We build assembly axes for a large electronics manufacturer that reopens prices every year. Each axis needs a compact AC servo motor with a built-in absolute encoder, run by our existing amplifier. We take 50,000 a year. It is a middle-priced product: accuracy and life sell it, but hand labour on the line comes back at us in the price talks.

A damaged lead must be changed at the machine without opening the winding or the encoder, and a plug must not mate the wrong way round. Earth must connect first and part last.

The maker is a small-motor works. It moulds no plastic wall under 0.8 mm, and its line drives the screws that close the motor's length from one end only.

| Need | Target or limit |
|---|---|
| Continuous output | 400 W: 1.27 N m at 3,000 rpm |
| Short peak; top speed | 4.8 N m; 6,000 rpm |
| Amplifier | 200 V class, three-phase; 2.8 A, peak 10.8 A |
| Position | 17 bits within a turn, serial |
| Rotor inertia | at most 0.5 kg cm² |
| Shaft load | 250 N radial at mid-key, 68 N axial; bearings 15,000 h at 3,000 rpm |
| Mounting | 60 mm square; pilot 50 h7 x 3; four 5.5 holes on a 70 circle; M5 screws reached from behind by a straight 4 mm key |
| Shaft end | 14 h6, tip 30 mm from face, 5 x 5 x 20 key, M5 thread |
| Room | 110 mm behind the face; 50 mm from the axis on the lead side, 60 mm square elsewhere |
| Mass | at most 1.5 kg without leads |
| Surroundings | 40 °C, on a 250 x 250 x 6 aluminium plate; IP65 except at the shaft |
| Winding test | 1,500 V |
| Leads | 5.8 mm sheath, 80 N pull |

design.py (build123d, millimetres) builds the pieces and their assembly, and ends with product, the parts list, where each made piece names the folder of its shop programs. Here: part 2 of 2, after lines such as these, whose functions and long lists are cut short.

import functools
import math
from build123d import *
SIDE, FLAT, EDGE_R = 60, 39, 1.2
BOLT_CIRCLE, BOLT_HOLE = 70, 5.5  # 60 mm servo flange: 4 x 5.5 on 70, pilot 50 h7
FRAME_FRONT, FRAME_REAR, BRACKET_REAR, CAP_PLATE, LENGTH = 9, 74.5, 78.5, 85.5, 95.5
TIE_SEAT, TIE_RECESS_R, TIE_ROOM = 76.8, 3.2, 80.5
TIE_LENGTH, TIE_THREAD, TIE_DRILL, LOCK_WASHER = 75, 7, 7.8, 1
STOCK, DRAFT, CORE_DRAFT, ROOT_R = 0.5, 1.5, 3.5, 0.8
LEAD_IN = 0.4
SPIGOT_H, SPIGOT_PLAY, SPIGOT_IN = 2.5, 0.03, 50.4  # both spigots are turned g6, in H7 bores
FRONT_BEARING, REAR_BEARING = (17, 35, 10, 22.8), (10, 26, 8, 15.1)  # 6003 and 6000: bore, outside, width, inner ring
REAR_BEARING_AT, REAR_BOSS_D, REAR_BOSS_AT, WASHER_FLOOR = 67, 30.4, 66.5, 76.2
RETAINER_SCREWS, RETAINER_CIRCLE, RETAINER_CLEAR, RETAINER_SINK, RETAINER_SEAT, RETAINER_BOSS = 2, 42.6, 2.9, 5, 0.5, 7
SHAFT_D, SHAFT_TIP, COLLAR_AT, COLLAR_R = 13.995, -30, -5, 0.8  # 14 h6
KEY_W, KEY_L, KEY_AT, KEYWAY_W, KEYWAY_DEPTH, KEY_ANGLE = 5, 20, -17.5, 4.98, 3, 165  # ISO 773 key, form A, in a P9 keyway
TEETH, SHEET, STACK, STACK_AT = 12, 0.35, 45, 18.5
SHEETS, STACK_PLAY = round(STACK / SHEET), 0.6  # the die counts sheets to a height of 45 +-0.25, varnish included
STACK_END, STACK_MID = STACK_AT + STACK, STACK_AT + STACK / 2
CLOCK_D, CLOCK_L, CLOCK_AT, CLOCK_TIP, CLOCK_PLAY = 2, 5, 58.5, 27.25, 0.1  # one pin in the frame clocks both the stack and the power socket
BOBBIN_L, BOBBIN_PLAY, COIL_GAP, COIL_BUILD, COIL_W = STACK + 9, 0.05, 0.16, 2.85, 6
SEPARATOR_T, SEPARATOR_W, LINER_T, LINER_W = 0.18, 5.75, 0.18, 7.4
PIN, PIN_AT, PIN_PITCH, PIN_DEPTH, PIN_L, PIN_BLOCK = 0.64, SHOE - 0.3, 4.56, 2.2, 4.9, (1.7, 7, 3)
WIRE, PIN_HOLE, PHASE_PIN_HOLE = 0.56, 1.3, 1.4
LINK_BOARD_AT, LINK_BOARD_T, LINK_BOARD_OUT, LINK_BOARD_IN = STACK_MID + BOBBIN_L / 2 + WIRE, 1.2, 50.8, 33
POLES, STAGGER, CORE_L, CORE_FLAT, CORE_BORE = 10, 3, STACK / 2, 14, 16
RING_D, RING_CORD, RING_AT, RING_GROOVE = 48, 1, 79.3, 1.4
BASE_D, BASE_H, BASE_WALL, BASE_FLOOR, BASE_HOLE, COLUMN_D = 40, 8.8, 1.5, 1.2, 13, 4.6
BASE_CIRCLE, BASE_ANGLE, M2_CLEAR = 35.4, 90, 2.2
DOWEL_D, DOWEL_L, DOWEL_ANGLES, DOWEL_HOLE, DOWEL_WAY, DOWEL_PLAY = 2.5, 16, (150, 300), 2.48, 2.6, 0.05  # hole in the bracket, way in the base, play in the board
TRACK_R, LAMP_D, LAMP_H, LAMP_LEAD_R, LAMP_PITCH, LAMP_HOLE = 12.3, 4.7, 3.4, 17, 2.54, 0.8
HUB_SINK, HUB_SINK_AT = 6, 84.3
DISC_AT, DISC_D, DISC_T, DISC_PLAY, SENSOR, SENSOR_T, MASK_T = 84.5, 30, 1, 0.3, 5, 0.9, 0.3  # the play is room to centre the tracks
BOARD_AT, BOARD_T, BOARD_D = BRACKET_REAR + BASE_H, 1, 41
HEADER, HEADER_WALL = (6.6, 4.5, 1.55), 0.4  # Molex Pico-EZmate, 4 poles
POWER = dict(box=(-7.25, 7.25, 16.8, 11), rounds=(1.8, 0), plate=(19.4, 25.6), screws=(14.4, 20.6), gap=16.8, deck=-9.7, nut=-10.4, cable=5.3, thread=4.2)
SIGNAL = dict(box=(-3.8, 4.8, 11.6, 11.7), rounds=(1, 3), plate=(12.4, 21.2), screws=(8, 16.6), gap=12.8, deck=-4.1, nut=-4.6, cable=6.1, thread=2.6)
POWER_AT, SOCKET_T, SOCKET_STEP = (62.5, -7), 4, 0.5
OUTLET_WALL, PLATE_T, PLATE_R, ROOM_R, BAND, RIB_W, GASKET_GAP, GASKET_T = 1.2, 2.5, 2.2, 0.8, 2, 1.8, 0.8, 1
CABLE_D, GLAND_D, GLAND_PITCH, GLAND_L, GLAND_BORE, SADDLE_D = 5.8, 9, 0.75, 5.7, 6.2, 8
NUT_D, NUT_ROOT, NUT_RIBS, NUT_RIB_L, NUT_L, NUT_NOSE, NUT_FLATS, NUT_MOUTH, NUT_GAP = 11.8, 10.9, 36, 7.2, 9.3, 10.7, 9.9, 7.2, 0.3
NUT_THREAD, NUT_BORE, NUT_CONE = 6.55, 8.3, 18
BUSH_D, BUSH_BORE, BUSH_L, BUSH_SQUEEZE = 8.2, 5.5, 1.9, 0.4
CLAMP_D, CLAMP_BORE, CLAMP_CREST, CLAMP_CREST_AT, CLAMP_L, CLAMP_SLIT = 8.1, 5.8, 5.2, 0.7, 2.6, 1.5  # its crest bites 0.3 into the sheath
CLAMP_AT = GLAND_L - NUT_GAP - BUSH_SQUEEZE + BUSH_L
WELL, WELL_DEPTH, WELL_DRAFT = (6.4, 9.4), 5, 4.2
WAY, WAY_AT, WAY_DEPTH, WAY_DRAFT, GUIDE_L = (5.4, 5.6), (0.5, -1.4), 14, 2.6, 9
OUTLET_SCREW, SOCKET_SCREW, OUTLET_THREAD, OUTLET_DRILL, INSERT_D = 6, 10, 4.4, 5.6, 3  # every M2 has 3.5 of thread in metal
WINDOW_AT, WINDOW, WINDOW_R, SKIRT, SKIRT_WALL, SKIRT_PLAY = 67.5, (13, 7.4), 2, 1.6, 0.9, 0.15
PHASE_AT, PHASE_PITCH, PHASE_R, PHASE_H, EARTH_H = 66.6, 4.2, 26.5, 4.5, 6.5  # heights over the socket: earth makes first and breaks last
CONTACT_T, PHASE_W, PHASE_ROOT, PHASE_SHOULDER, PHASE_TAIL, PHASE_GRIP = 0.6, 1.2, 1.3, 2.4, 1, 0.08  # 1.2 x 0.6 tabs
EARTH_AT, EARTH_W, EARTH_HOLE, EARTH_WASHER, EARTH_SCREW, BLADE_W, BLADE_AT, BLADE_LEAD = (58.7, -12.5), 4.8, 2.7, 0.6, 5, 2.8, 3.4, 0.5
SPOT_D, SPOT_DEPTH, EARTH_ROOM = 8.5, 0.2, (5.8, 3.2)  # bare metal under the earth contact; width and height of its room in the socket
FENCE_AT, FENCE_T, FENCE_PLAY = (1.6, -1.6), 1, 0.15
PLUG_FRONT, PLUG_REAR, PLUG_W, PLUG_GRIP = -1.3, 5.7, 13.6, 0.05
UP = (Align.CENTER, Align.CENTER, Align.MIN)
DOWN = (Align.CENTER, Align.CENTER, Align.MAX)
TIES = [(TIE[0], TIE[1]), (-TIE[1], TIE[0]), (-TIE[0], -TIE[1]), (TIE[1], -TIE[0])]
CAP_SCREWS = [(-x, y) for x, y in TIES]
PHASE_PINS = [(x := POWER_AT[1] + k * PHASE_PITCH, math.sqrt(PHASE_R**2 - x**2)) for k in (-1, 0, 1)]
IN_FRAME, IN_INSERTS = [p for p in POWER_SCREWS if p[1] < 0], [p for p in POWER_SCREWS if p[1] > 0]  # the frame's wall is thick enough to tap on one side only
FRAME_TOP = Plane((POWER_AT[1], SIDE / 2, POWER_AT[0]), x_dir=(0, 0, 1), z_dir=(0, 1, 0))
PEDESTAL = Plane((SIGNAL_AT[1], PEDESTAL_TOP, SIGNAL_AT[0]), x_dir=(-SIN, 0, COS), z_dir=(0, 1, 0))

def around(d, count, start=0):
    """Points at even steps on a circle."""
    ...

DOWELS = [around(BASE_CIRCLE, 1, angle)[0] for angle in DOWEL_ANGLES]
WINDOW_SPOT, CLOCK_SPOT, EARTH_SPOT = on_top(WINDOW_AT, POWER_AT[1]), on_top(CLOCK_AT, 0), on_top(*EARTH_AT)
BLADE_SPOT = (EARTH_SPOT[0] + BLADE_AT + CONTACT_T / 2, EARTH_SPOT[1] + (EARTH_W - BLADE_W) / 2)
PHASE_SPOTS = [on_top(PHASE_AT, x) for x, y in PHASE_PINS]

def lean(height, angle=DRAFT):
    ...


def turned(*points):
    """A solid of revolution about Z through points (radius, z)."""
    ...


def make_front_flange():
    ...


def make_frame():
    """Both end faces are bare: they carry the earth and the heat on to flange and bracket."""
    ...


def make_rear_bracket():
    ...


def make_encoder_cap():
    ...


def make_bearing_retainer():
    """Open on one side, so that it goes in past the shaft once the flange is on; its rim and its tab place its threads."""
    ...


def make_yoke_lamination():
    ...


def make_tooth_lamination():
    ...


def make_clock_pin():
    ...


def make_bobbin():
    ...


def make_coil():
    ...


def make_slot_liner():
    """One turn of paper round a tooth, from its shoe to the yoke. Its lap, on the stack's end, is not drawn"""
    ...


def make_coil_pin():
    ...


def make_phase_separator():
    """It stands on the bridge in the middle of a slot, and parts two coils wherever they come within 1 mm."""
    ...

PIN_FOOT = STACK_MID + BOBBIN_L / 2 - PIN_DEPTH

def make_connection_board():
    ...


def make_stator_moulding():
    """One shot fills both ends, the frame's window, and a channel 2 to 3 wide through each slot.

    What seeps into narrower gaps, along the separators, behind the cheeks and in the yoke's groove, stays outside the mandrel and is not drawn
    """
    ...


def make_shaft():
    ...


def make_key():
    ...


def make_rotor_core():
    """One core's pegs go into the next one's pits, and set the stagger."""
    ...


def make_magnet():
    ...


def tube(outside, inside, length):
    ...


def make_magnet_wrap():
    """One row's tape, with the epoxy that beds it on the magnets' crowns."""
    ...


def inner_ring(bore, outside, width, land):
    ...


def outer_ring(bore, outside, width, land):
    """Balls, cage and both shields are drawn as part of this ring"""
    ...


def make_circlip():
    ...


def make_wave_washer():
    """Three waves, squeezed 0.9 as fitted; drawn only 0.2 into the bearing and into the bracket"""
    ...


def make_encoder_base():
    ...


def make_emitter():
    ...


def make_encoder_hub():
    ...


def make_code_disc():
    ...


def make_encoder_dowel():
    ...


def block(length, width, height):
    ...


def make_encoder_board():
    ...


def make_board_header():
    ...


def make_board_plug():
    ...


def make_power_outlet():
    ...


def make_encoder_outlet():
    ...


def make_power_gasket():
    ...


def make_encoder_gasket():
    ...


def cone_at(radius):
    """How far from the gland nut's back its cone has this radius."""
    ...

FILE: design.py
def nut_moulding():
    rib, bore = [(NUT_ROOT / 2, -0.42), (NUT_D / 2, -0.2), (NUT_D / 2, 0.2), (NUT_ROOT / 2, 0.42)], NUT_BORE / 2
    with BuildPart() as nut:
        for z, size in ((0, 1), (NUT_RIB_L, 0.985)):
            with BuildSketch(Plane.XY.offset(z)):
                Polygon(*[tuple(size * Vector(x, y).rotate(Axis.Z, 360 * k / NUT_RIBS))[:2] for k in range(NUT_RIBS) for x, y in rib], align=None)
        loft(ruled=True)
        with Locations((0, 0, NUT_RIB_L)):
            Cone(NUT_NOSE / 2, NUT_NOSE / 2 - 0.1, NUT_L - NUT_RIB_L, align=UP)
        fillet(nut.faces().sort_by(Axis.Z)[-1].edges(), 0.5)
        # two flats for a spanner
        with BuildSketch(Plane.XY.offset(NUT_RIB_L)):
            with GridLocations(NUT_FLATS + 2, 0, 2, 1):
                Rectangle(2, NUT_D)
        extrude(amount=NUT_L - NUT_RIB_L, mode=Mode.SUBTRACT)
        add(turned((0, 0), (bore + 0.04, 0), (bore - 0.04, cone_at(bore - 0.04)), (NUT_MOUTH / 2, NUT_L), (0, NUT_L)), mode=Mode.SUBTRACT)
    return nut.part


def make_gland_nut():
    with BuildPart() as nut:
        add(nut_moulding())
        Cylinder(GLAND_D / 2, NUT_THREAD, align=UP, mode=Mode.SUBTRACT)  # M9 x 0.75
    return nut.part


def make_cable_bush():
    """The seal: tight on the cable, and squeezed by a fifth between the neck and the clamp."""
    return tube(BUSH_D, BUSH_BORE, BUSH_L)


def make_cable_clamp():
    """A slit ring that the nut's cone closes on the cable; a pull draws it tighter. It holds about 100 N."""
    r, bore, crest = CLAMP_D / 2, CLAMP_BORE / 2, CLAMP_CREST / 2
    nose = NUT_MOUTH / 2 - lean(CLAMP_AT + CLAMP_L - NUT_L, NUT_CONE)
    with BuildPart() as clamp:
        add(turned((bore, 0), (r, 0), (r, cone_at(r) - CLAMP_AT), (nose, CLAMP_L), (bore, CLAMP_L), (crest, CLAMP_CREST_AT + 0.2), (crest, CLAMP_CREST_AT - 0.1), (bore, CLAMP_CREST_AT - 0.2)))
        Box(CLAMP_D, CLAMP_SLIT, CLAMP_L, align=(Align.MAX, Align.CENTER, Align.MIN), mode=Mode.SUBTRACT)
    return clamp.part


def socket_plate():
    """It stands out a step beyond the outlet's plate, except at the flute."""
    length, width = POWER["plate"]
    with BuildPart() as plate:
        with BuildSketch():
            with Locations((0, SOCKET_STEP / 2)):
                RectangleRounded(length + 2 * SOCKET_STEP, width + SOCKET_STEP, PLATE_R)
        extrude(amount=SOCKET_T, taper=1)
    return plate.part


def socket_pockets():
    """Under the socket: room for the earth screw and its contact, and the clock pin's hole"""
    width, height = EARTH_ROOM
    with BuildPart() as pockets:
        with BuildSketch():
            with Locations((EARTH_SPOT[0] - width / 2, EARTH_SPOT[1])):
                RectangleRounded(width / 2 + BLADE_AT + CONTACT_T + 0.2, width, 0.5, align=(Align.MIN, Align.CENTER))
        extrude(amount=height, taper=0.5)
        with Locations(CLOCK_SPOT):
            Cylinder((CLOCK_D + CLOCK_PLAY) / 2, CLOCK_TIP + CLOCK_L - SIDE / 2 + 0.5, align=UP)
    return pockets.part


def fence(play=0):
    """A wall round two sides of phase U. It keeps a reversed plug 2 mm off the blades, and lengthens the creepage to earth"""
    x, y, over = FENCE_AT[0] - play, FENCE_AT[1] + play, FENCE_T + 2 * play
    with BuildSketch() as wall:
        Polygon((x, y), (x, -PLUG_W / 2), (x + over, -PLUG_W / 2), (x + over, y - over), (PLUG_REAR, y - over), (PLUG_REAR, y), align=None)
    return wall.sketch


def make_power_socket():
    with BuildPart() as socket:
        add(socket_plate())
        extrude(Plane.XY.offset(SOCKET_T) * fence(), amount=EARTH_H, taper=0.5)
        # a skirt lies in the frame's window
        with BuildSketch():
            with Locations(WINDOW_SPOT):
                for inset, mode in ((SKIRT_PLAY, Mode.ADD), (SKIRT_PLAY + SKIRT_WALL, Mode.SUBTRACT)):
                    RectangleRounded(WINDOW[1] - 2 * inset, WINDOW[0] - 2 * inset, WINDOW_R - inset, mode=mode)
        extrude(amount=-SKIRT)
        add(socket_pockets(), mode=Mode.SUBTRACT)
        with BuildSketch():
            with Locations(*IN_FRAME):
                Circle(M2_CLEAR / 2)
            with Locations(*IN_INSERTS):
                Circle(INSERT_D / 2)
            with Locations(*PHASE_SPOTS):
                Rectangle(PHASE_ROOT - PHASE_GRIP, CONTACT_T - 0.02)
            with Locations(BLADE_SPOT):
                Rectangle(CONTACT_T + 0.2, BLADE_W + 0.2)
        extrude(amount=SOCKET_T, mode=Mode.SUBTRACT)
    return socket.part


def make_socket_insert():
    with BuildPart() as insert:
        Cylinder(INSERT_D / 2, SOCKET_T, align=DOWN)
        Hole(2 / 2)  # M2
    return insert.part


PHASE_END = LINK_BOARD_AT + LINK_BOARD_T + 0.6


def phase_outline(foot):
    """A phase contact in the flat, as (y, z): blade, press root, a shoulder that stops under the socket, leg and solder tail."""
    under, over, t = SIDE / 2, SIDE / 2 + SOCKET_T, PHASE_TAIL / 2
    half = [(over + PHASE_H, PHASE_W / 4), (over + PHASE_H - 0.6, PHASE_W / 2), (over, PHASE_W / 2), (over - 0.5, PHASE_ROOT / 2), (under, PHASE_ROOT / 2),
            (under, PHASE_SHOULDER / 2), (under - 1, PHASE_SHOULDER / 2), (under - 1.6, PHASE_W / 2)]
    tail = [(foot - t, PHASE_AT - PHASE_W / 2), (foot - t, PHASE_END - 0.4), (foot - t / 2, PHASE_END), (foot + t / 2, PHASE_END), (foot + t, PHASE_END - 0.4), (foot + t, PHASE_AT + PHASE_W / 2)]
    return [*[(y, PHASE_AT - w) for y, w in half], *tail, *[(y, PHASE_AT + w) for y, w in half[::-1]]]


def phase_pin(foot):
    with BuildPart() as pin:
        with BuildSketch(Plane.YZ):
            Polygon(*phase_outline(foot), align=None)
        extrude(amount=CONTACT_T / 2, both=True)
    return pin.part


def make_phase_pin_u():
    return phase_pin(PHASE_PINS[0][1])


def make_phase_pin_v():
    return phase_pin(PHASE_PINS[1][1])


def make_phase_pin_w():
    return phase_pin(PHASE_PINS[2][1])


BLADE_H = SPOT_DEPTH + SOCKET_T + EARTH_H


def make_earth_contact():
    """The origin is under the screw's hole; the blade stands behind it, in line with the eye's edge."""
    t, neck = CONTACT_T, BLADE_AT - 2 * CONTACT_T
    with BuildPart() as contact:
        with BuildSketch(Plane.XZ.offset(-EARTH_W / 2)) as side:
            Polygon((neck, 0), (BLADE_AT + t, 0), (BLADE_AT + t, BLADE_H), (BLADE_AT, BLADE_H), (BLADE_AT, t), (neck, t), align=None)
            fillet(side.vertices().sort_by_distance((BLADE_AT, t, 0))[0], t)
            fillet(side.vertices().sort_by_distance((BLADE_AT + t, 0, 0))[0], 2 * t)
        extrude(amount=BLADE_W)
        chamfer(contact.edges().filter_by(Axis.X).group_by(Axis.Z)[-1], BLADE_LEAD)
        with BuildSketch():
            Circle(EARTH_W / 2)
            with Locations((0, EARTH_W / 2)):
                Rectangle(neck, BLADE_W, align=(Align.MIN, Align.MAX))
            Circle(EARTH_HOLE / 2, mode=Mode.SUBTRACT)
        extrude(amount=t)
    return contact.part


def make_power_plug():
    """Keyed by the socket's fence; its underside lies on the socket."""
    with BuildPart() as plug:
        with Locations(((PLUG_FRONT + PLUG_REAR) / 2, 0)):
            Box(PLUG_REAR - PLUG_FRONT, PLUG_W, POWER["box"][3] - OUTLET_WALL - 0.1, align=UP)
        chamfer(plug.edges().filter_by(Axis.Z), LEAD_IN)
        extrude(fence(FENCE_PLAY), amount=EARTH_H + 0.3, mode=Mode.SUBTRACT)
        with Locations(*PHASE_SPOTS):
            Box(PHASE_W, CONTACT_T - PLUG_GRIP, PHASE_H + 0.5, align=UP, mode=Mode.SUBTRACT)
        with Locations(BLADE_SPOT):
            Box(CONTACT_T - PLUG_GRIP, BLADE_W, EARTH_H + 0.5, align=UP, mode=Mode.SUBTRACT)
    return plug.part


def make_encoder_socket():
    with BuildPart() as socket:
        with BuildSketch():
            RectangleRounded(WELL[0] - 0.15, WELL[1] - 0.15, 1.2)
        extrude(amount=-WELL_DEPTH, taper=WELL_DRAFT)
        Box(2.4, 6.4, 3, align=DOWN, mode=Mode.SUBTRACT)
        with Locations((1.2, 2)):
            Box(1, 1, 3, align=DOWN, mode=Mode.SUBTRACT)
        # its tail keeps the wires off the casting
        for less, mode in ((0.3, Mode.ADD), (1.1, Mode.SUBTRACT)):
            with BuildSketch(Plane.XY.offset(-WELL_DEPTH)):
                with Locations((0, WAY_AT[1])):
                    RectangleRounded(WAY[0] - less, WAY[1] - less, 1.5 - less / 2)
            extrude(amount=-GUIDE_L, taper=WAY_DRAFT, mode=mode)
    return socket.part


def make_encoder_plug():
    with BuildPart() as plug:
        with Locations((0.9, 0)):
            Box(4.2, 8, SIGNAL["box"][3] - OUTLET_WALL - 0.1, align=UP)
        chamfer(plug.edges().filter_by(Axis.X).group_by(Axis.Z)[-1], 0.8)
        Box(2.4, 6.4 + PLUG_GRIP, 3, align=DOWN)
        with Locations((1.2, 2)):
            Box(1, 1, 3, align=DOWN)
    return plug.part


def lead_plug(rows):
    """Keyed plug at the amplifier's end of a lead, two poles high; the cable enters at the origin, along -X."""
    pitch = 4.2
    with BuildPart() as plug:
        Box(12, rows * pitch + 1.4, 2 * pitch + 1.4, align=(Align.MAX, Align.CENTER, Align.CENTER))
        with BuildSketch(Plane.YZ.offset(-12)):
            with GridLocations(pitch, pitch, rows, 2):
                RectangleRounded(3.5, 3.5, 0.8)
                Circle(1, mode=Mode.SUBTRACT)
        extrude(amount=-9)
        with Locations((-13, 0, pitch + 1.2)):
            Box(12, 3.4, 1.2)
    return plug.part


# ---------------------------------------------------------------- screws


def screw(d, length, head, high, socket=None, washer=0):
    """Pan head with a cross recess, or a cap head with a hexagon socket. A captive spring washer is drawn flat and as one with it"""
    with BuildPart() as part:
        Cylinder(d / 2, length, align=DOWN)
        chamfer(part.edges().sort_by(Axis.Z)[0], 0.12 * d)
        if washer:
            Cylinder(head / 2 - 0.1, washer, align=DOWN)
        Cylinder(head / 2, high, align=UP)
        fillet(part.faces().sort_by(Axis.Z)[-1].edges(), high * (0.1 if socket else 0.55))
        with BuildSketch(Plane.XY.offset(high)):
            if socket:
                RegularPolygon(socket / 2, 6, major_radius=False)
            else:
                Rectangle(0.58 * head, 0.14 * head)
                Rectangle(0.14 * head, 0.58 * head)
        extrude(amount=-0.55 * high, mode=Mode.SUBTRACT)
    return part.part


if __name__ == "__main__":
    motor = Plane((0, 0, SIDE / 2), x_dir=(0, 1, 0), z_dir=(1, 0, 0)).location
    rotor = motor * Rot(0, 0, KEY_ANGLE)
    top = motor * FRAME_TOP.location
    power = top * Pos(0, 0, SOCKET_T)
    signal = motor * PEDESTAL.location
    earth = top * Pos(*EARTH_SPOT, -SPOT_DEPTH)
    glands = [place * Pos(o["nut"], 0, o["cable"]) * Rot(0, -90, 0) * Rot(0, 0, turn) for place, o, turn in ((power, POWER, 0), (signal, SIGNAL, -60))]
    teeth = [motor * Rot(0, 0, 360 * k / TEETH) * Pos(0, 0, STACK_MID) for k in range(TEETH)]
    slots = [place * Rot(0, 0, 180 / TEETH) for place in teeth]
    cores = [rotor * Rot(0, 0, k * STAGGER) * Pos(0, 0, STACK_AT + k * CORE_L) for k in range(2)]
    header = motor * Pos(0, 0, BOARD_AT + BOARD_T)
    power_end, signal_end = Pos(-128, 42, 4.9) * Rot(0, 0, -40), Pos(-122, 58, 4.9) * Rot(0, 0, -45)  # 1.1 m leads drawn short

    yoke, star, bobbin, coil, coil_pin = make_yoke_lamination(), make_tooth_lamination(), make_bobbin(), make_coil(), make_coil_pin()
    separator, core, magnet, wrap, dowel = make_phase_separator(), make_rotor_core(), make_magnet(), make_magnet_wrap(), make_encoder_dowel()
    nut, bush, clamp, insert, liner = make_gland_nut(), make_cable_bush(), make_cable_clamp(), make_socket_insert(), make_slot_liner()
    body_screw, cap_screw, base_screw = screw(3, TIE_LENGTH, 5.5, 2, washer=LOCK_WASHER), screw(3, 10, 5.6, 2.4), screw(2, 14, 4, 1.6)
    outlet_screw, socket_screw, retainer_screw = screw(2, OUTLET_SCREW, 3.5, 1.3), screw(2, SOCKET_SCREW, 3.5, 1.3), screw(2.5, 12, 4.5, 2.5, socket=2)
    short_screws = [*[power * Pos(x, y) for x, y in IN_INSERTS], *[signal * place for place in GridLocations(*SIGNAL["screws"], 2, 2)]]

    assembly = Compound(children=[
        motor * make_frame(),  # Frame-1
        motor * make_front_flange(),  # Front flange-1
        motor * make_rear_bracket(),  # Rear bracket-1
        motor * make_encoder_cap(),  # Encoder cap-1
        *[motor * Pos(x, y, TIE_SEAT + LOCK_WASHER) * body_screw for x, y in TIES],  # Body screw
        *[motor * Pos(x, y, CAP_PLATE) * cap_screw for x, y in CAP_SCREWS],  # Cap screw
        motor * Pos(0, 0, RING_AT + RING_GROOVE / 2) * Torus((RING_D + RING_CORD) / 2, RING_CORD / 2),  # Cap O-ring-1
        *[motor * Pos(0, 0, STACK_AT + k * SHEET) * yoke for k in range(SHEETS)],  # Yoke lamination
        *[motor * Pos(0, 0, STACK_AT + k * SHEET) * star for k in range(SHEETS)],  # Tooth lamination
        top * Pos(*CLOCK_SPOT, CLOCK_TIP - SIDE / 2) * make_clock_pin(),  # Clock pin-1
        *[place * liner for place in teeth],  # Slot liner
        *[place * bobbin for place in teeth],  # Bobbin
        *[place * coil for place in teeth],  # Coil
        *[place * Pos(PIN_AT, y, PIN_FOOT - STACK_MID) * coil_pin for place in teeth for y in (-PIN_PITCH / 2, PIN_PITCH / 2)],  # Coil pin
        *[place * separator for place in slots],  # Phase separator
        motor * Pos(0, 0, LINK_BOARD_AT) * make_connection_board(),  # Connection board-1
        motor * make_stator_moulding(),  # Stator moulding-1
        rotor * make_shaft(),  # Shaft-1
        rotor * Pos(SHAFT_D / 2 - KEYWAY_DEPTH, 0, KEY_AT) * make_key(),  # Key-1
        *[place * core for place in cores],  # Rotor core
        *[place * Rot(0, 0, 360 * k / POLES) * Pos(0, 0, 0.05) * magnet for place in cores for k in range(POLES)],  # Magnet
        *[place * Pos(0, 0, 0.05) * wrap for place in cores],  # Magnet wrap
        rotor * inner_ring(*FRONT_BEARING),  # Front bearing inner ring-1
        motor * outer_ring(*FRONT_BEARING),  # Front bearing outer ring-1
        rotor * Pos(0, 0, REAR_BEARING_AT) * inner_ring(*REAR_BEARING),  # Rear bearing inner ring-1
        motor * Pos(0, 0, REAR_BEARING_AT) * outer_ring(*REAR_BEARING),  # Rear bearing outer ring-1
        rotor * Pos(0, 0, -1) * make_circlip(),  # Circlip-1
        motor * Pos(0, 0, REAR_BEARING_AT + REAR_BEARING[2]) * make_wave_washer(),  # Wave washer-1
        motor * Pos(0, 0, FRONT_BEARING[2]) * make_bearing_retainer(),  # Bearing retainer-1
        *[motor * Pos(x, y, RETAINER_SEAT) * Rot(180, 0, 0) * retainer_screw for x, y in around(RETAINER_CIRCLE, RETAINER_SCREWS)],  # Retainer screw
        motor * Pos(0, 0, BRACKET_REAR) * make_encoder_base(),  # Encoder base-1
        motor * Pos(0, -TRACK_R, BRACKET_REAR + BASE_FLOOR) * make_emitter(),  # Emitter-1
        *[motor * Pos(x, y, FRAME_REAR - STOCK) * dowel for x, y in DOWELS],  # Encoder dowel
        rotor * make_encoder_hub(),  # Encoder hub-1
        rotor * Pos(0, 0, DISC_AT) * make_code_disc(),  # Code disc-1
        rotor * Pos(0, 0, HUB_SINK_AT) * screw(3, 6, 5.6, 2.4),  # Hub screw-1
        motor * Pos(0, 0, BOARD_AT) * make_encoder_board(),  # Encoder board-1
        motor * Pos(0, -TRACK_R, BOARD_AT - SENSOR_T) * block(SENSOR, SENSOR, SENSOR_T),  # Photo sensor-1
        motor * Pos(0, -TRACK_R, BOARD_AT - SENSOR_T - MASK_T) * block(SENSOR - 1, SENSOR - 1, MASK_T),  # Slit mask-1
        *[motor * Pos(x, y, BOARD_AT + BOARD_T) * base_screw for x, y in around(BASE_CIRCLE, 3, BASE_ANGLE)],  # Base screw
        header * make_board_header(),  # Board header-1
        header * Pos(0, 0, HEADER_WALL) * make_board_plug(),  # Board plug-1
        signal * Pos(WAY_AT[0], 0, 0) * make_encoder_socket(),  # Encoder socket-1
        signal * Pos(WAY_AT[0], 0, 0) * make_encoder_plug(),  # Encoder plug-1
        signal * make_encoder_gasket(),  # Encoder gasket-1
        signal * make_encoder_outlet(),  # Encoder outlet-1
        top * make_power_socket(),  # Power socket-1
        *[power * Pos(x, y) * insert for x, y in IN_INSERTS],  # Socket insert
        motor * Pos(PHASE_PINS[0][0], 0, 0) * make_phase_pin_u(),  # Phase pin U-1
        motor * Pos(PHASE_PINS[1][0], 0, 0) * make_phase_pin_v(),  # Phase pin V-1
        motor * Pos(PHASE_PINS[2][0], 0, 0) * make_phase_pin_w(),  # Phase pin W-1
        earth * make_earth_contact(),  # Earth contact-1
        earth * Pos(0, 0, CONTACT_T + EARTH_WASHER) * screw(2.5, EARTH_SCREW, 5, 2, washer=EARTH_WASHER),  # Earth screw-1
        power * make_power_plug(),  # Power plug-1
        power * make_power_gasket(),  # Power gasket-1
        power * make_power_outlet(),  # Power outlet-1
        *[place * Pos(0, 0, PLATE_T) * outlet_screw for place in short_screws],  # Outlet screw
        *[power * Pos(x, y, PLATE_T) * socket_screw for x, y in IN_FRAME],  # Socket screw
        *[place * Pos(0, 0, CLAMP_AT - BUSH_L) * bush for place in glands],  # Cable bush
        *[place * Pos(0, 0, CLAMP_AT) * clamp for place in glands],  # Cable clamp
        *[place * nut for place in glands],  # Gland nut
        power_end * lead_plug(2),  # Power lead plug-1
        signal_end * lead_plug(3),  # Encoder lead plug-1
    ])

    def copies(name, count, first=1):
        return [f"{name}-{k}" for k in range(first, first + count)]

    def made(name, material, finish, **more):
        return {name: {"folder": name.lower().replace(" ", "_"), "material": material, "finish": finish, **more}}

    def bought(name, what, material, finish, grams, **more):
        return {name: {"bought": what, "material": material, "finish": finish, "grams": grams, **more}}

    def thread(male, d, pitch, start, end):
        return {"male": male, "d": d, "pitch": pitch, "from": list(start), "to": list(end)}

    def neck_thread(o):
        tip = o["nut"] + NUT_GAP - GLAND_L
        return [thread(True, GLAND_D, GLAND_PITCH, (tip + o["thread"], 0, o["cable"]), (tip, 0, o["cable"]))]

    def spot(place, x, y, z, way=None):
        """A cable's point, and its direction there, in the coordinates of a place."""
        at = (place * Pos(x, y, z)).position
        return ["stator", list(at), *([list((place * Pos(Vector(x, y, z) + way)).position - at)] if way else [])]

    def ribbon(side):
        """One wire of the flat lead from the encoder socket to the board's plug. Its one bend lets the cap be held 20 mm off; the board keeps it from all that turns"""
        out = [spot(signal, WAY_AT[0] + 1, WAY_AT[1] + 0.75 * side, -depth, (0, 0, -1)) for depth in (WELL_DEPTH, WELL_DEPTH + GUIDE_L + 1)]
        middle, r = 7, 7 + 0.8 * side
        bend = [spot(header, middle + x, y, 2.8) for x, y in [(r, 6), *[(u, v - 5) for angle in (0, -45, -90, -135) for u, v in around(2 * r, 1, angle)]]]
        return [*out, *bend, spot(header, -1.2 * side, HEADER_WALL - HEADER[1] / 2, 1.2, (0, 1, 0))]

    def power_core(y, z, pole):
        """From the cable's end to the plug. The earth core goes farthest, and so is pulled last."""
        return [spot(power, PLUG_FRONT, *(pole or (y, POWER["cable"] + z)), AHEAD), spot(power, -6.5, y, POWER["cable"] + z, AHEAD)]

    def put(*names, way=(1, 0, 0), travel=30, **more):
        return {"put": list(names), "from": list(way), "travel": travel, **more}

    def outward(place, axis=(1, 0, 0)):
        return tuple((place * Pos(*axis)).position - place.position)

    FRONT, ABOVE, AHEAD, HERE = (-1, 0, 0), (0, 0, 1), (-1, 0, 0), Location()
    yokes, stars, bobbins, coils = copies("Yoke lamination", SHEETS), copies("Tooth lamination", SHEETS), copies("Bobbin", TEETH), copies("Coil", TEETH)
    liners, separators, dowels, inserts = copies("Slot liner", TEETH), copies("Phase separator", TEETH), copies("Encoder dowel", 2), copies("Socket insert", 2)
    pins, magnets, phases = copies("Coil pin", 2 * TEETH), copies("Magnet", 2 * POLES), ["Phase pin U-1", "Phase pin V-1", "Phase pin W-1"]
    power_way = [(31, -7.2, 69.2), (19.7, -8.9, 68.3), (8.4, -11.4, 67.2), (-3, -13.7, 66), (-17, -15.3, 65), (-31, -15.4, 64), (-43, -13.5, 62), (-56, -9, 59), (-80, 4, 42), (-103, 22, 15)]
    signal_way = [(60, 19.6, 68), (48, 16.6, 69), (36, 11.8, 70), (23, 4.8, 71), (10, -2, 72), (-1, -6.5, 72.5), (-14, -10, 72.5), (-27, -11, 71.5), (-41, -8.5, 69.5), (-54, -3, 65.5), (-77, 14, 47), (-99, 35, 17)]
    power_cores = {"red": (-1, -1, None), "white": (1, -1, None), "black": (1, 1, None), "green": (-1, 1, (BLADE_SPOT[1], EARTH_H + 1.5))}
    signal_cores = {"red": (-1, 1), "black": (1, 1), "brown": (1, -1), "blue": (-1, -1)}

    product = {
        "name": "AC servo motor, 60 mm flange, 400 W",
        "yearly": 50000,
        "pieces": {
            **made("Frame", "aluminium 6063-T6", "#0d0e11 gloss paint"),
            **made("Front flange", "aluminium A380", "aluminium"),
            **made("Rear bracket", "aluminium A380", "aluminium"),
            **made("Encoder cap", "aluminium A380", "#1c1c1f paint"),
            **made("Bearing retainer", "steel DC01", "zinc steel"),
            **made("Yoke lamination", "electrical steel M270-35A", "steel"),
            **made("Tooth lamination", "electrical steel M270-35A", "steel"),
            **made("Bobbin", "PPS-GF40", "#d9cfb4 plastic"),
            **made("Connection board", "FR4", "green"),
            **made("Stator moulding", "bakelite", "#4a4a48 plastic"),  # glass-filled bulk moulding compound
            **made("Shaft", "steel C45", "steel"),  # bar bought quenched and tempered
            **made("Rotor core", "sintered steel", "steel"),  # copper steel FC-0205, 7.1 g/cm3
            **made("Encoder base", "PPS-GF40", "black plastic"),
            **made("Encoder hub", "aluminium 6061-T6", "aluminium"),
            **made("Encoder board", "FR4", "green"),
            **made("Power socket", "PBT-GF30 V0", "#1a1a1d plastic"),
            **made("Phase pin U", "brass C260", "tin"),
            **made("Phase pin V", "brass C260", "tin"),
            **made("Phase pin W", "brass C260", "tin"),
            **made("Earth contact", "brass C260", "tin"),
            **made("Power outlet", "PBT-GF30 V0", "#202024 plastic", threads=neck_thread(POWER)),
            **made("Encoder outlet", "PBT-GF30 V0", "#202024 plastic", threads=neck_thread(SIGNAL)),
            **made("Gland nut", "PBT-GF30 V0", "#202024 plastic", threads=[thread(False, GLAND_D, GLAND_PITCH, (0, 0, 0), (0, 0, NUT_THREAD))]),
            **made("Cable bush", "rubber NBR", "dark grey rubber"),
            **made("Cable clamp", "PA6", "#b9bcc0 plastic", flexible=True),
            **made("Power gasket", "rubber NBR", "black rubber"),
            **made("Encoder gasket", "rubber NBR", "black rubber"),
            **bought("Coil", f"enamelled copper winding wire {WIRE} mm grade 2 class F, 44 turns", "copper", "copper", 11.3),  # the wire is bought, and wound here in layers; drawn as a solid
            **bought("Coil pin", "square terminal pin 0.64 x 4.9, barbed and tinned", "brass C260", "tin", 0.02),  # drawn without its barb
            **bought("Slot liner", f"adhesive aramid paper tape {LINER_T} x {LINER_W}, class F, 5 kV", "aramid", "#efe6cf plastic", 0.13),
            **bought("Phase separator", f"aramid insulating paper {SEPARATOR_T} x {SEPARATOR_W} x {BOBBIN_L:g}, class H, 6 kV", "aramid", "#efe6cf plastic", 0.07),
            **bought("Clock pin", f"spring pin ISO 8752 {CLOCK_D} x {CLOCK_L}", "spring steel", "blackened steel", 0.08),  # drawn without its slot
            **bought("Magnet", "NdFeB N48SH segment magnet 8.3 x 2.65 x 22.4", "neodymium", "nickel", 3.45),
            **bought("Magnet wrap", "aramid fibre tape with epoxy, 0.2 mm", "aramid", "#c9b24a plastic", 1.2),
            **bought("Key", "parallel key ISO 773 A 5 x 5 x 20", "steel C45", "steel", 3.7),
            **bought("Circlip", "circlip DIN 471 17 x 1", "spring steel", "blackened steel", 0.8, flexible=True),
            **bought("Wave washer", "wave spring washer 21.6 x 25.6 x 0.3, 2.1 high, 30 N at 1.2", "spring steel", "blackened steel", 0.3, flexible=True),
            **bought("Code disc", "glass encoder code disc 30 x 10.3 x 1, three nonius tracks, 256 lines", "glass", "clear", 1.6),
            **bought("Slit mask", "glass encoder reticle 4 x 4", "glass", "clear", 0.02),
            **bought("Photo sensor", "photodiode array for nonius encoders, QFN 5 x 5, 3.3 V 10 mA, 110 C", "epoxy", "black plastic", 0.06),
            **bought("Emitter", "infrared LED 850 nm with collimating lens, 20 mA, 125 C", "steel", "nickel", 0.3),
            **bought("Board header", "board connector socket Molex Pico-EZmate 78171-0004, 4 poles, 1.5 A, 105 C", "PA6", "white plastic", 0.1),
            **bought("Board plug", "connector plug Molex Pico-EZmate 78172-0004, 4 poles, 1.5 A, 105 C", "PBT-GF30", "white plastic", 0.1),
            **bought("Encoder socket", "signal connector socket with wire guide, 4 poles and shield, 1 A", "PBT-GF30", "black plastic", 0.4),
            **bought("Encoder plug", "signal connector plug, 4 poles and shield, 1 A", "PBT-GF30", "black plastic", 0.6),
            **bought("Power plug", "crimp plug, 3 poles and earth, 250 V 11 A", "PBT-GF30 V0", "black plastic", 1.6),
            **bought("Power lead plug", "crimp plug 4.2 mm pitch, 3 poles and earth, 600 V 13 A", "PA6 V0", "white plastic", 2.5),
            **bought("Encoder lead plug", "crimp plug 4.2 mm pitch, 6 poles", "PA6 V0", "white plastic", 3),
            # body and earth screws have captive spring washers; the others have a thread-locking patch, which is not drawn
            **bought("Body screw", f"pan head screw with spring washer JIS B 1188 M3 x {TIE_LENGTH}", "steel", "blackened steel", 4.5, threads=[thread(True, 3, 0.5, (0, 0, -LOCK_WASHER), (0, 0, -TIE_LENGTH))]),
            **bought("Earth screw", f"pan head screw with spring washer JIS B 1188 M2.5 x {EARTH_SCREW}", "steel", "zinc steel", 0.5, threads=[thread(True, 2.5, 0.45, (0, 0, -EARTH_WASHER), (0, 0, -EARTH_SCREW))]),
            **bought("Outlet screw", f"pan head screw JIS B 1111 M2 x {OUTLET_SCREW}", "steel", "blackened steel", 0.21, threads=[thread(True, 2, 0.4, (0, 0, 0), (0, 0, -OUTLET_SCREW))]),
            **bought("Socket screw", f"pan head screw JIS B 1111 M2 x {SOCKET_SCREW}", "steel", "blackened steel", 0.29, threads=[thread(True, 2, 0.4, (0, 0, 0), (0, 0, -SOCKET_SCREW))]),
            "Front bearing inner ring": {"bought": "BEARING 6003"},
            "Front bearing outer ring": {"bought": "BEARING 6003"},
            "Rear bearing inner ring": {"bought": "BEARING 6000"},
            "Rear bearing outer ring": {"bought": "BEARING 6000"},
            "Cap screw": {"bought": "ISO7045 M3x10", "finish": "blackened steel"},

            "Retainer screw": {"bought": "ISO4762 M2.5x12", "finish": "blackened steel"},
            "Base screw": {"bought": "ISO7045 M2x14"},
            "Hub screw": {"bought": "ISO7045 M3x6"},
            "Encoder dowel": {"bought": f"ISO2338 {DOWEL_D}x{DOWEL_L}"},
            "Socket insert": {"bought": f"INSERT M2x{SOCKET_T}"},
            "Cap O-ring": {"bought": f"ORING {RING_D}x{RING_CORD}"},
        },
        "bodies": {
            "stator": ["Frame-1"],
            "rotor": ["Shaft-1", "Key-1", "Rotor core-1", "Rotor core-2", *magnets, "Magnet wrap-1", "Magnet wrap-2", "Front bearing inner ring-1", "Rear bearing inner ring-1", "Circlip-1", "Encoder hub-1", "Code disc-1", "Hub screw-1"],
        },
        "joins": [
            *[[a, b, "glue"] for stack in (yokes, stars) for a, b in zip(stack, stack[1:])],  # the sheets' bonding varnish, baked
            *[[a, "Frame-1", "press"] for a in yokes],  # shrunk in, with the frame at 170 C
            *[[a, b, "press"] for a, b in zip(stars, yokes)],  # shrunk on, with the yoke at 180 C; the tongues carry the torque
            *[[a, stars[0], "glue"] for a in liners],
            *[[a, b, "linked"] for a, b in zip(coils, bobbins)],  # wound on
            *[join for k, pin in enumerate(pins) for join in ([pin, bobbins[k // 2], "press"], [pin, coils[k // 2], "solder"], [pin, "Connection board-1", "solder"])],
            *[["Stator moulding-1", a, "overmould"] for a in ("Frame-1", yokes[0], yokes[-1], *bobbins, *coils, *separators, *pins, *phases, "Connection board-1", "Power socket-1")],
            ["Clock pin-1", "Frame-1", "press"],
            # all three plugs are held by their contact springs, and pull off by hand
            *[join for pin in phases for join in ([pin, "Power socket-1", "press"], [pin, "Connection board-1", "solder"], [pin, "Power plug-1", "press"])],
            ["Power socket-1", "Frame-1", "glue"],  # adhesive sealant; two of the outlet's screws also go through it into the frame
            *[[a, "Power socket-1", "press"] for a in inserts],
            *[[a, "Rear bracket-1", "press"] for a in dowels],
            *[[a, "Shaft-1", "press"] for a in ("Rotor core-1", "Rotor core-2", "Key-1", "Front bearing inner ring-1", "Rear bearing inner ring-1", "Encoder hub-1")],
            ["Circlip-1", "Shaft-1", "snap"],
            *[[a, f"{name}-{k // POLES + 1}", "glue"] for k, a in enumerate(magnets) for name in ("Rotor core", "Magnet wrap")],
            ["Code disc-1", "Encoder hub-1", "glue"],
            ["Emitter-1", "Encoder base-1", "glue"],
            ["Emitter-1", "Encoder board-1", "solder"],
            ["Photo sensor-1", "Encoder board-1", "solder"],
            ["Slit mask-1", "Photo sensor-1", "glue"],
            ["Board header-1", "Encoder board-1", "solder"],
            ["Board plug-1", "Board header-1", "press"],
            ["Encoder socket-1", "Encoder cap-1", "glue"],
            ["Encoder plug-1", "Encoder socket-1", "press"],
        ],
        "joints": [{"name": "shaft", "type": "hinge", "on": "stator", "moves": "rotor", "at": [0, 0, SIDE / 2], "axis": [1, 0, 0]}],
        # 176 turns a phase, 1.38 ohms: 1.50 N m at 2.8 A and 5.4 at 10.8 A, or 1.40 and 5.0 with the magnets at 100 C; 195 V of back voltage at 6000 rpm; rotor 0.43 kg cm2
        # rated running loses about 54 W and brings the encoder board to 104 C in a 40 C room; its parts are rated for 105 C or more
        "drives": [{"joint": "shaft", "by": [stars[SHEETS // 4], "Magnet-1"], "rated": 1.27, "peak": 4.8, "speed": 36000, "brake": False}],
        "tools": [{"on": "Shaft-1", "at": [KEY_AT, 0, SIDE / 2], "payload_kg": 25}],
        # Rails, both from the amplifier, which also holds the fuses, the overload trip and the stop circuit:
        #   200 V three-phase, 2.8 A, 10.8 A peak: power lead 4 x 0.75 mm2, power plug, phase pins, connection board, coils; earth by its own longer contact, screwed onto bare metal of the frame
        #   5 V, 0.1 A: shielded encoder lead, plug and socket, four wires, encoder board (3.3 V for sensor and emitter); position returns on the RS-485 pair
        "cables": [
            {"d": CABLE_D, "finish": "#1d1f24 rubber", "through": [spot(power, -6.5, 0, POWER["cable"], AHEAD), spot(power, POWER["nut"] - NUT_L - 1, 0, POWER["cable"], AHEAD), *[spot(HERE, *p) for p in power_way], spot(power_end, 0, 0, 0, AHEAD)]},
            {"d": CABLE_D, "finish": "#1d1f24 rubber", "through": [spot(signal, -2.5, 0, SIGNAL["cable"], AHEAD), spot(signal, SIGNAL["nut"] - NUT_L, 0, SIGNAL["cable"], AHEAD), *[spot(HERE, *p) for p in signal_way], spot(signal_end, 0, 0, 0, AHEAD)]},
            *[{"d": 1.8, "finish": f"{colour} plastic", "through": power_core(*place)} for colour, place in power_cores.items()],
            *[{"d": 1, "finish": f"{colour} plastic", "through": [spot(signal, x, y, SIGNAL["cable"] + z, AHEAD) for x in (-0.7, -2.5)]} for colour, (y, z) in signal_cores.items()],
            *[{"d": 0.6, "finish": f"{colour} plastic", "through": ribbon(k - 1.5)} for k, colour in enumerate(signal_cores)],
        ],
        "order": [
            # the die drops each kind of sheet into a heated choke, which stacks and bonds it; they are put one by one
            {"group": "tooth stack", "steps": [{"put": stars[:1]}, *[put(a, travel=5) for a in stars[1:]]]},
            {"group": "yoke stack", "steps": [{"put": yokes[:1]}, *[put(a, travel=5) for a in yokes[1:]]]},
            *[{"group": f"wound bobbin {k + 1}", "steps": [{"put": [bobbins[k]]}, put(*pins[2 * k:2 * k + 2], travel=8), {"put": [coils[k]], "in_place": "wound"}]} for k in range(TEETH)],
            {"group": "core", "steps": [
                {"put": ["@tooth stack"]},
                *[{"put": [a], "in_place": "wound"} for a in liners],
                *[put(f"@wound bobbin {k + 1}", way=outward(teeth[k]), travel=15) for k in range(TEETH)],
                *[put(a, way=outward(place), travel=10) for a, place in zip(separators, slots)],
                put("@yoke stack", way=FRONT, travel=60)]},
            {"group": "power socket", "steps": [{"put": ["Power socket-1"]}, put(*inserts, way=ABOVE, travel=6), put(*phases, way=(0, 0, -1), travel=12)]},
            {"group": "rotor", "steps": [
                {"put": ["Shaft-1"]}, put("Rotor core-1", travel=70), put("Rotor core-2", travel=50),
                *[put(a, way=outward(cores[k // POLES] * Rot(0, 0, 360 * k / POLES)), travel=8) for k, a in enumerate(magnets)],
                *[{"put": [a], "in_place": "wound"} for a in copies("Magnet wrap", 2)],
                put("Rear bearing inner ring-1", "Rear bearing outer ring-1", travel=20),
                put("Front bearing inner ring-1", "Front bearing outer ring-1", way=FRONT, travel=45),
                put("Circlip-1", way=FRONT, travel=32),
                put("Front flange-1", way=FRONT, travel=45),
                {"put": ["Bearing retainer-1"], "path": [[SPIGOT_H, 0, 0], [0, 0, -SIDE]]},
                put(*copies("Retainer screw", RETAINER_SCREWS), way=FRONT, travel=18)]},
            # grease keeps the wave washer in its bore
            {"group": "bracket", "steps": [{"put": ["Rear bracket-1"]}, put(*dowels, travel=8), put("Wave washer-1", way=FRONT, travel=12)]},
            {"group": "encoder base", "steps": [{"put": ["Encoder base-1"]}, put("Emitter-1", travel=12)]},
            # the mask is bonded under a camera, within 0.02 of its place from the two dowel holes
            {"group": "encoder board", "steps": [{"put": ["Encoder board-1"]}, put("Photo sensor-1", way=FRONT, travel=5), put("Slit mask-1", way=FRONT, travel=5), put("Board header-1", travel=5)]},
            {"group": "cap", "steps": [{"put": ["Encoder cap-1"]}, put("Encoder socket-1", way=ABOVE, travel=8)]},
            {"put": ["Frame-1"]},
            put("Clock pin-1", way=ABOVE, travel=8),
            put("@core", travel=70),
            put("Earth contact-1", way=ABOVE, travel=10),
            put("Earth screw-1", way=ABOVE, travel=14),
            put("@power socket", way=ABOVE, travel=15),
            put("Connection board-1", travel=12),
            # varnish is trickled into the winding; it seals the liners to the cheeks, and is not drawn
            {"put": ["Stator moulding-1"], "in_place": "poured"},  # shot in from the rear, with the stator in its mould
            # the rotor is magnetised and balanced by now; both faces of the frame get a film of anaerobic sealant, which leaves metal on metal and is not drawn
            put("@rotor", way=FRONT, travel=85),
            put("@bracket", travel=22),
            put(*copies("Body screw", 4), travel=80),
            # running in its own bearings, the shaft's end is faced to 4.5 +-0.02 over the bracket, which sets the disc 0.6 from the mask; the shaft is made at that length
            put("@encoder base", travel=14),
            put("Encoder hub-1", travel=12),
            put("Hub screw-1", travel=12),
            # the shaft is turned under a camera and the disc nudged until its tracks run within 0.005, or 1.4 minutes of arc; then light cures its adhesive
            put("Code disc-1", travel=8),
            put("@encoder board", travel=6),
            put(*copies("Base screw", 3), travel=18),
            put("Cap O-ring-1", travel=15),
            put("Board plug-1", travel=8),
            put("@cap", travel=20),
            put(*copies("Cap screw", 4), travel=24),
            put("Power gasket-1", "Encoder gasket-1", way=ABOVE, travel=12),
            # each lead is first threaded through its nut, clamp, bush and outlet, and its two plugs are crimped on; they are put one by one
            put("Power plug-1", "Encoder plug-1", way=ABOVE, travel=10),
            put("Power outlet-1", "Encoder outlet-1", way=ABOVE, travel=15),
            put(*copies("Outlet screw", len(short_screws)), *copies("Socket screw", 2), way=ABOVE, travel=16),
            *[put(f"{name}-{k + 1}", way=outward(place, ABOVE), travel=12) for k, place in enumerate(glands) for name in ("Cable bush", "Cable clamp", "Gland nut")],
            put("Power lead plug-1", "Encoder lead plug-1", way=FRONT, travel=20),
            put("Key-1", way=outward(rotor), travel=8),
            # the disc may sit at any angle: at the final test the motor is spun, and the angle of phase U's back voltage is stored in the encoder as its zero
        ],
        "show": [{"move": {"shaft": -90}, "seconds": 0.8}, {"move": {"shaft": -270}, "seconds": 1}, {"move": {"shaft": 810}, "seconds": 2.6, "steady": True}, {"move": {"shaft": 0}, "seconds": 1.8}],
        "spec": {
            "grams": 1350, "volts": 200, "watts": 400,
            "mates": [["Front flange-1", f"PCD {BOLT_CIRCLE}"], ["Shaft-1", "M5"]],
            "loads": [{"on": "Shaft-1", "newtons": 250, "way": [0, 0, -1], "at": [KEY_AT, 0, SIDE / 2]}, {"on": "Shaft-1", "newtons": 68, "way": [1, 0, 0], "at": [SHAFT_TIP, 0, SIDE / 2]}, {"joint": "shaft", "newton_metres": 4.8}],
        },
        "stands": False,
        "mounted": ["Front flange-1"],
    }
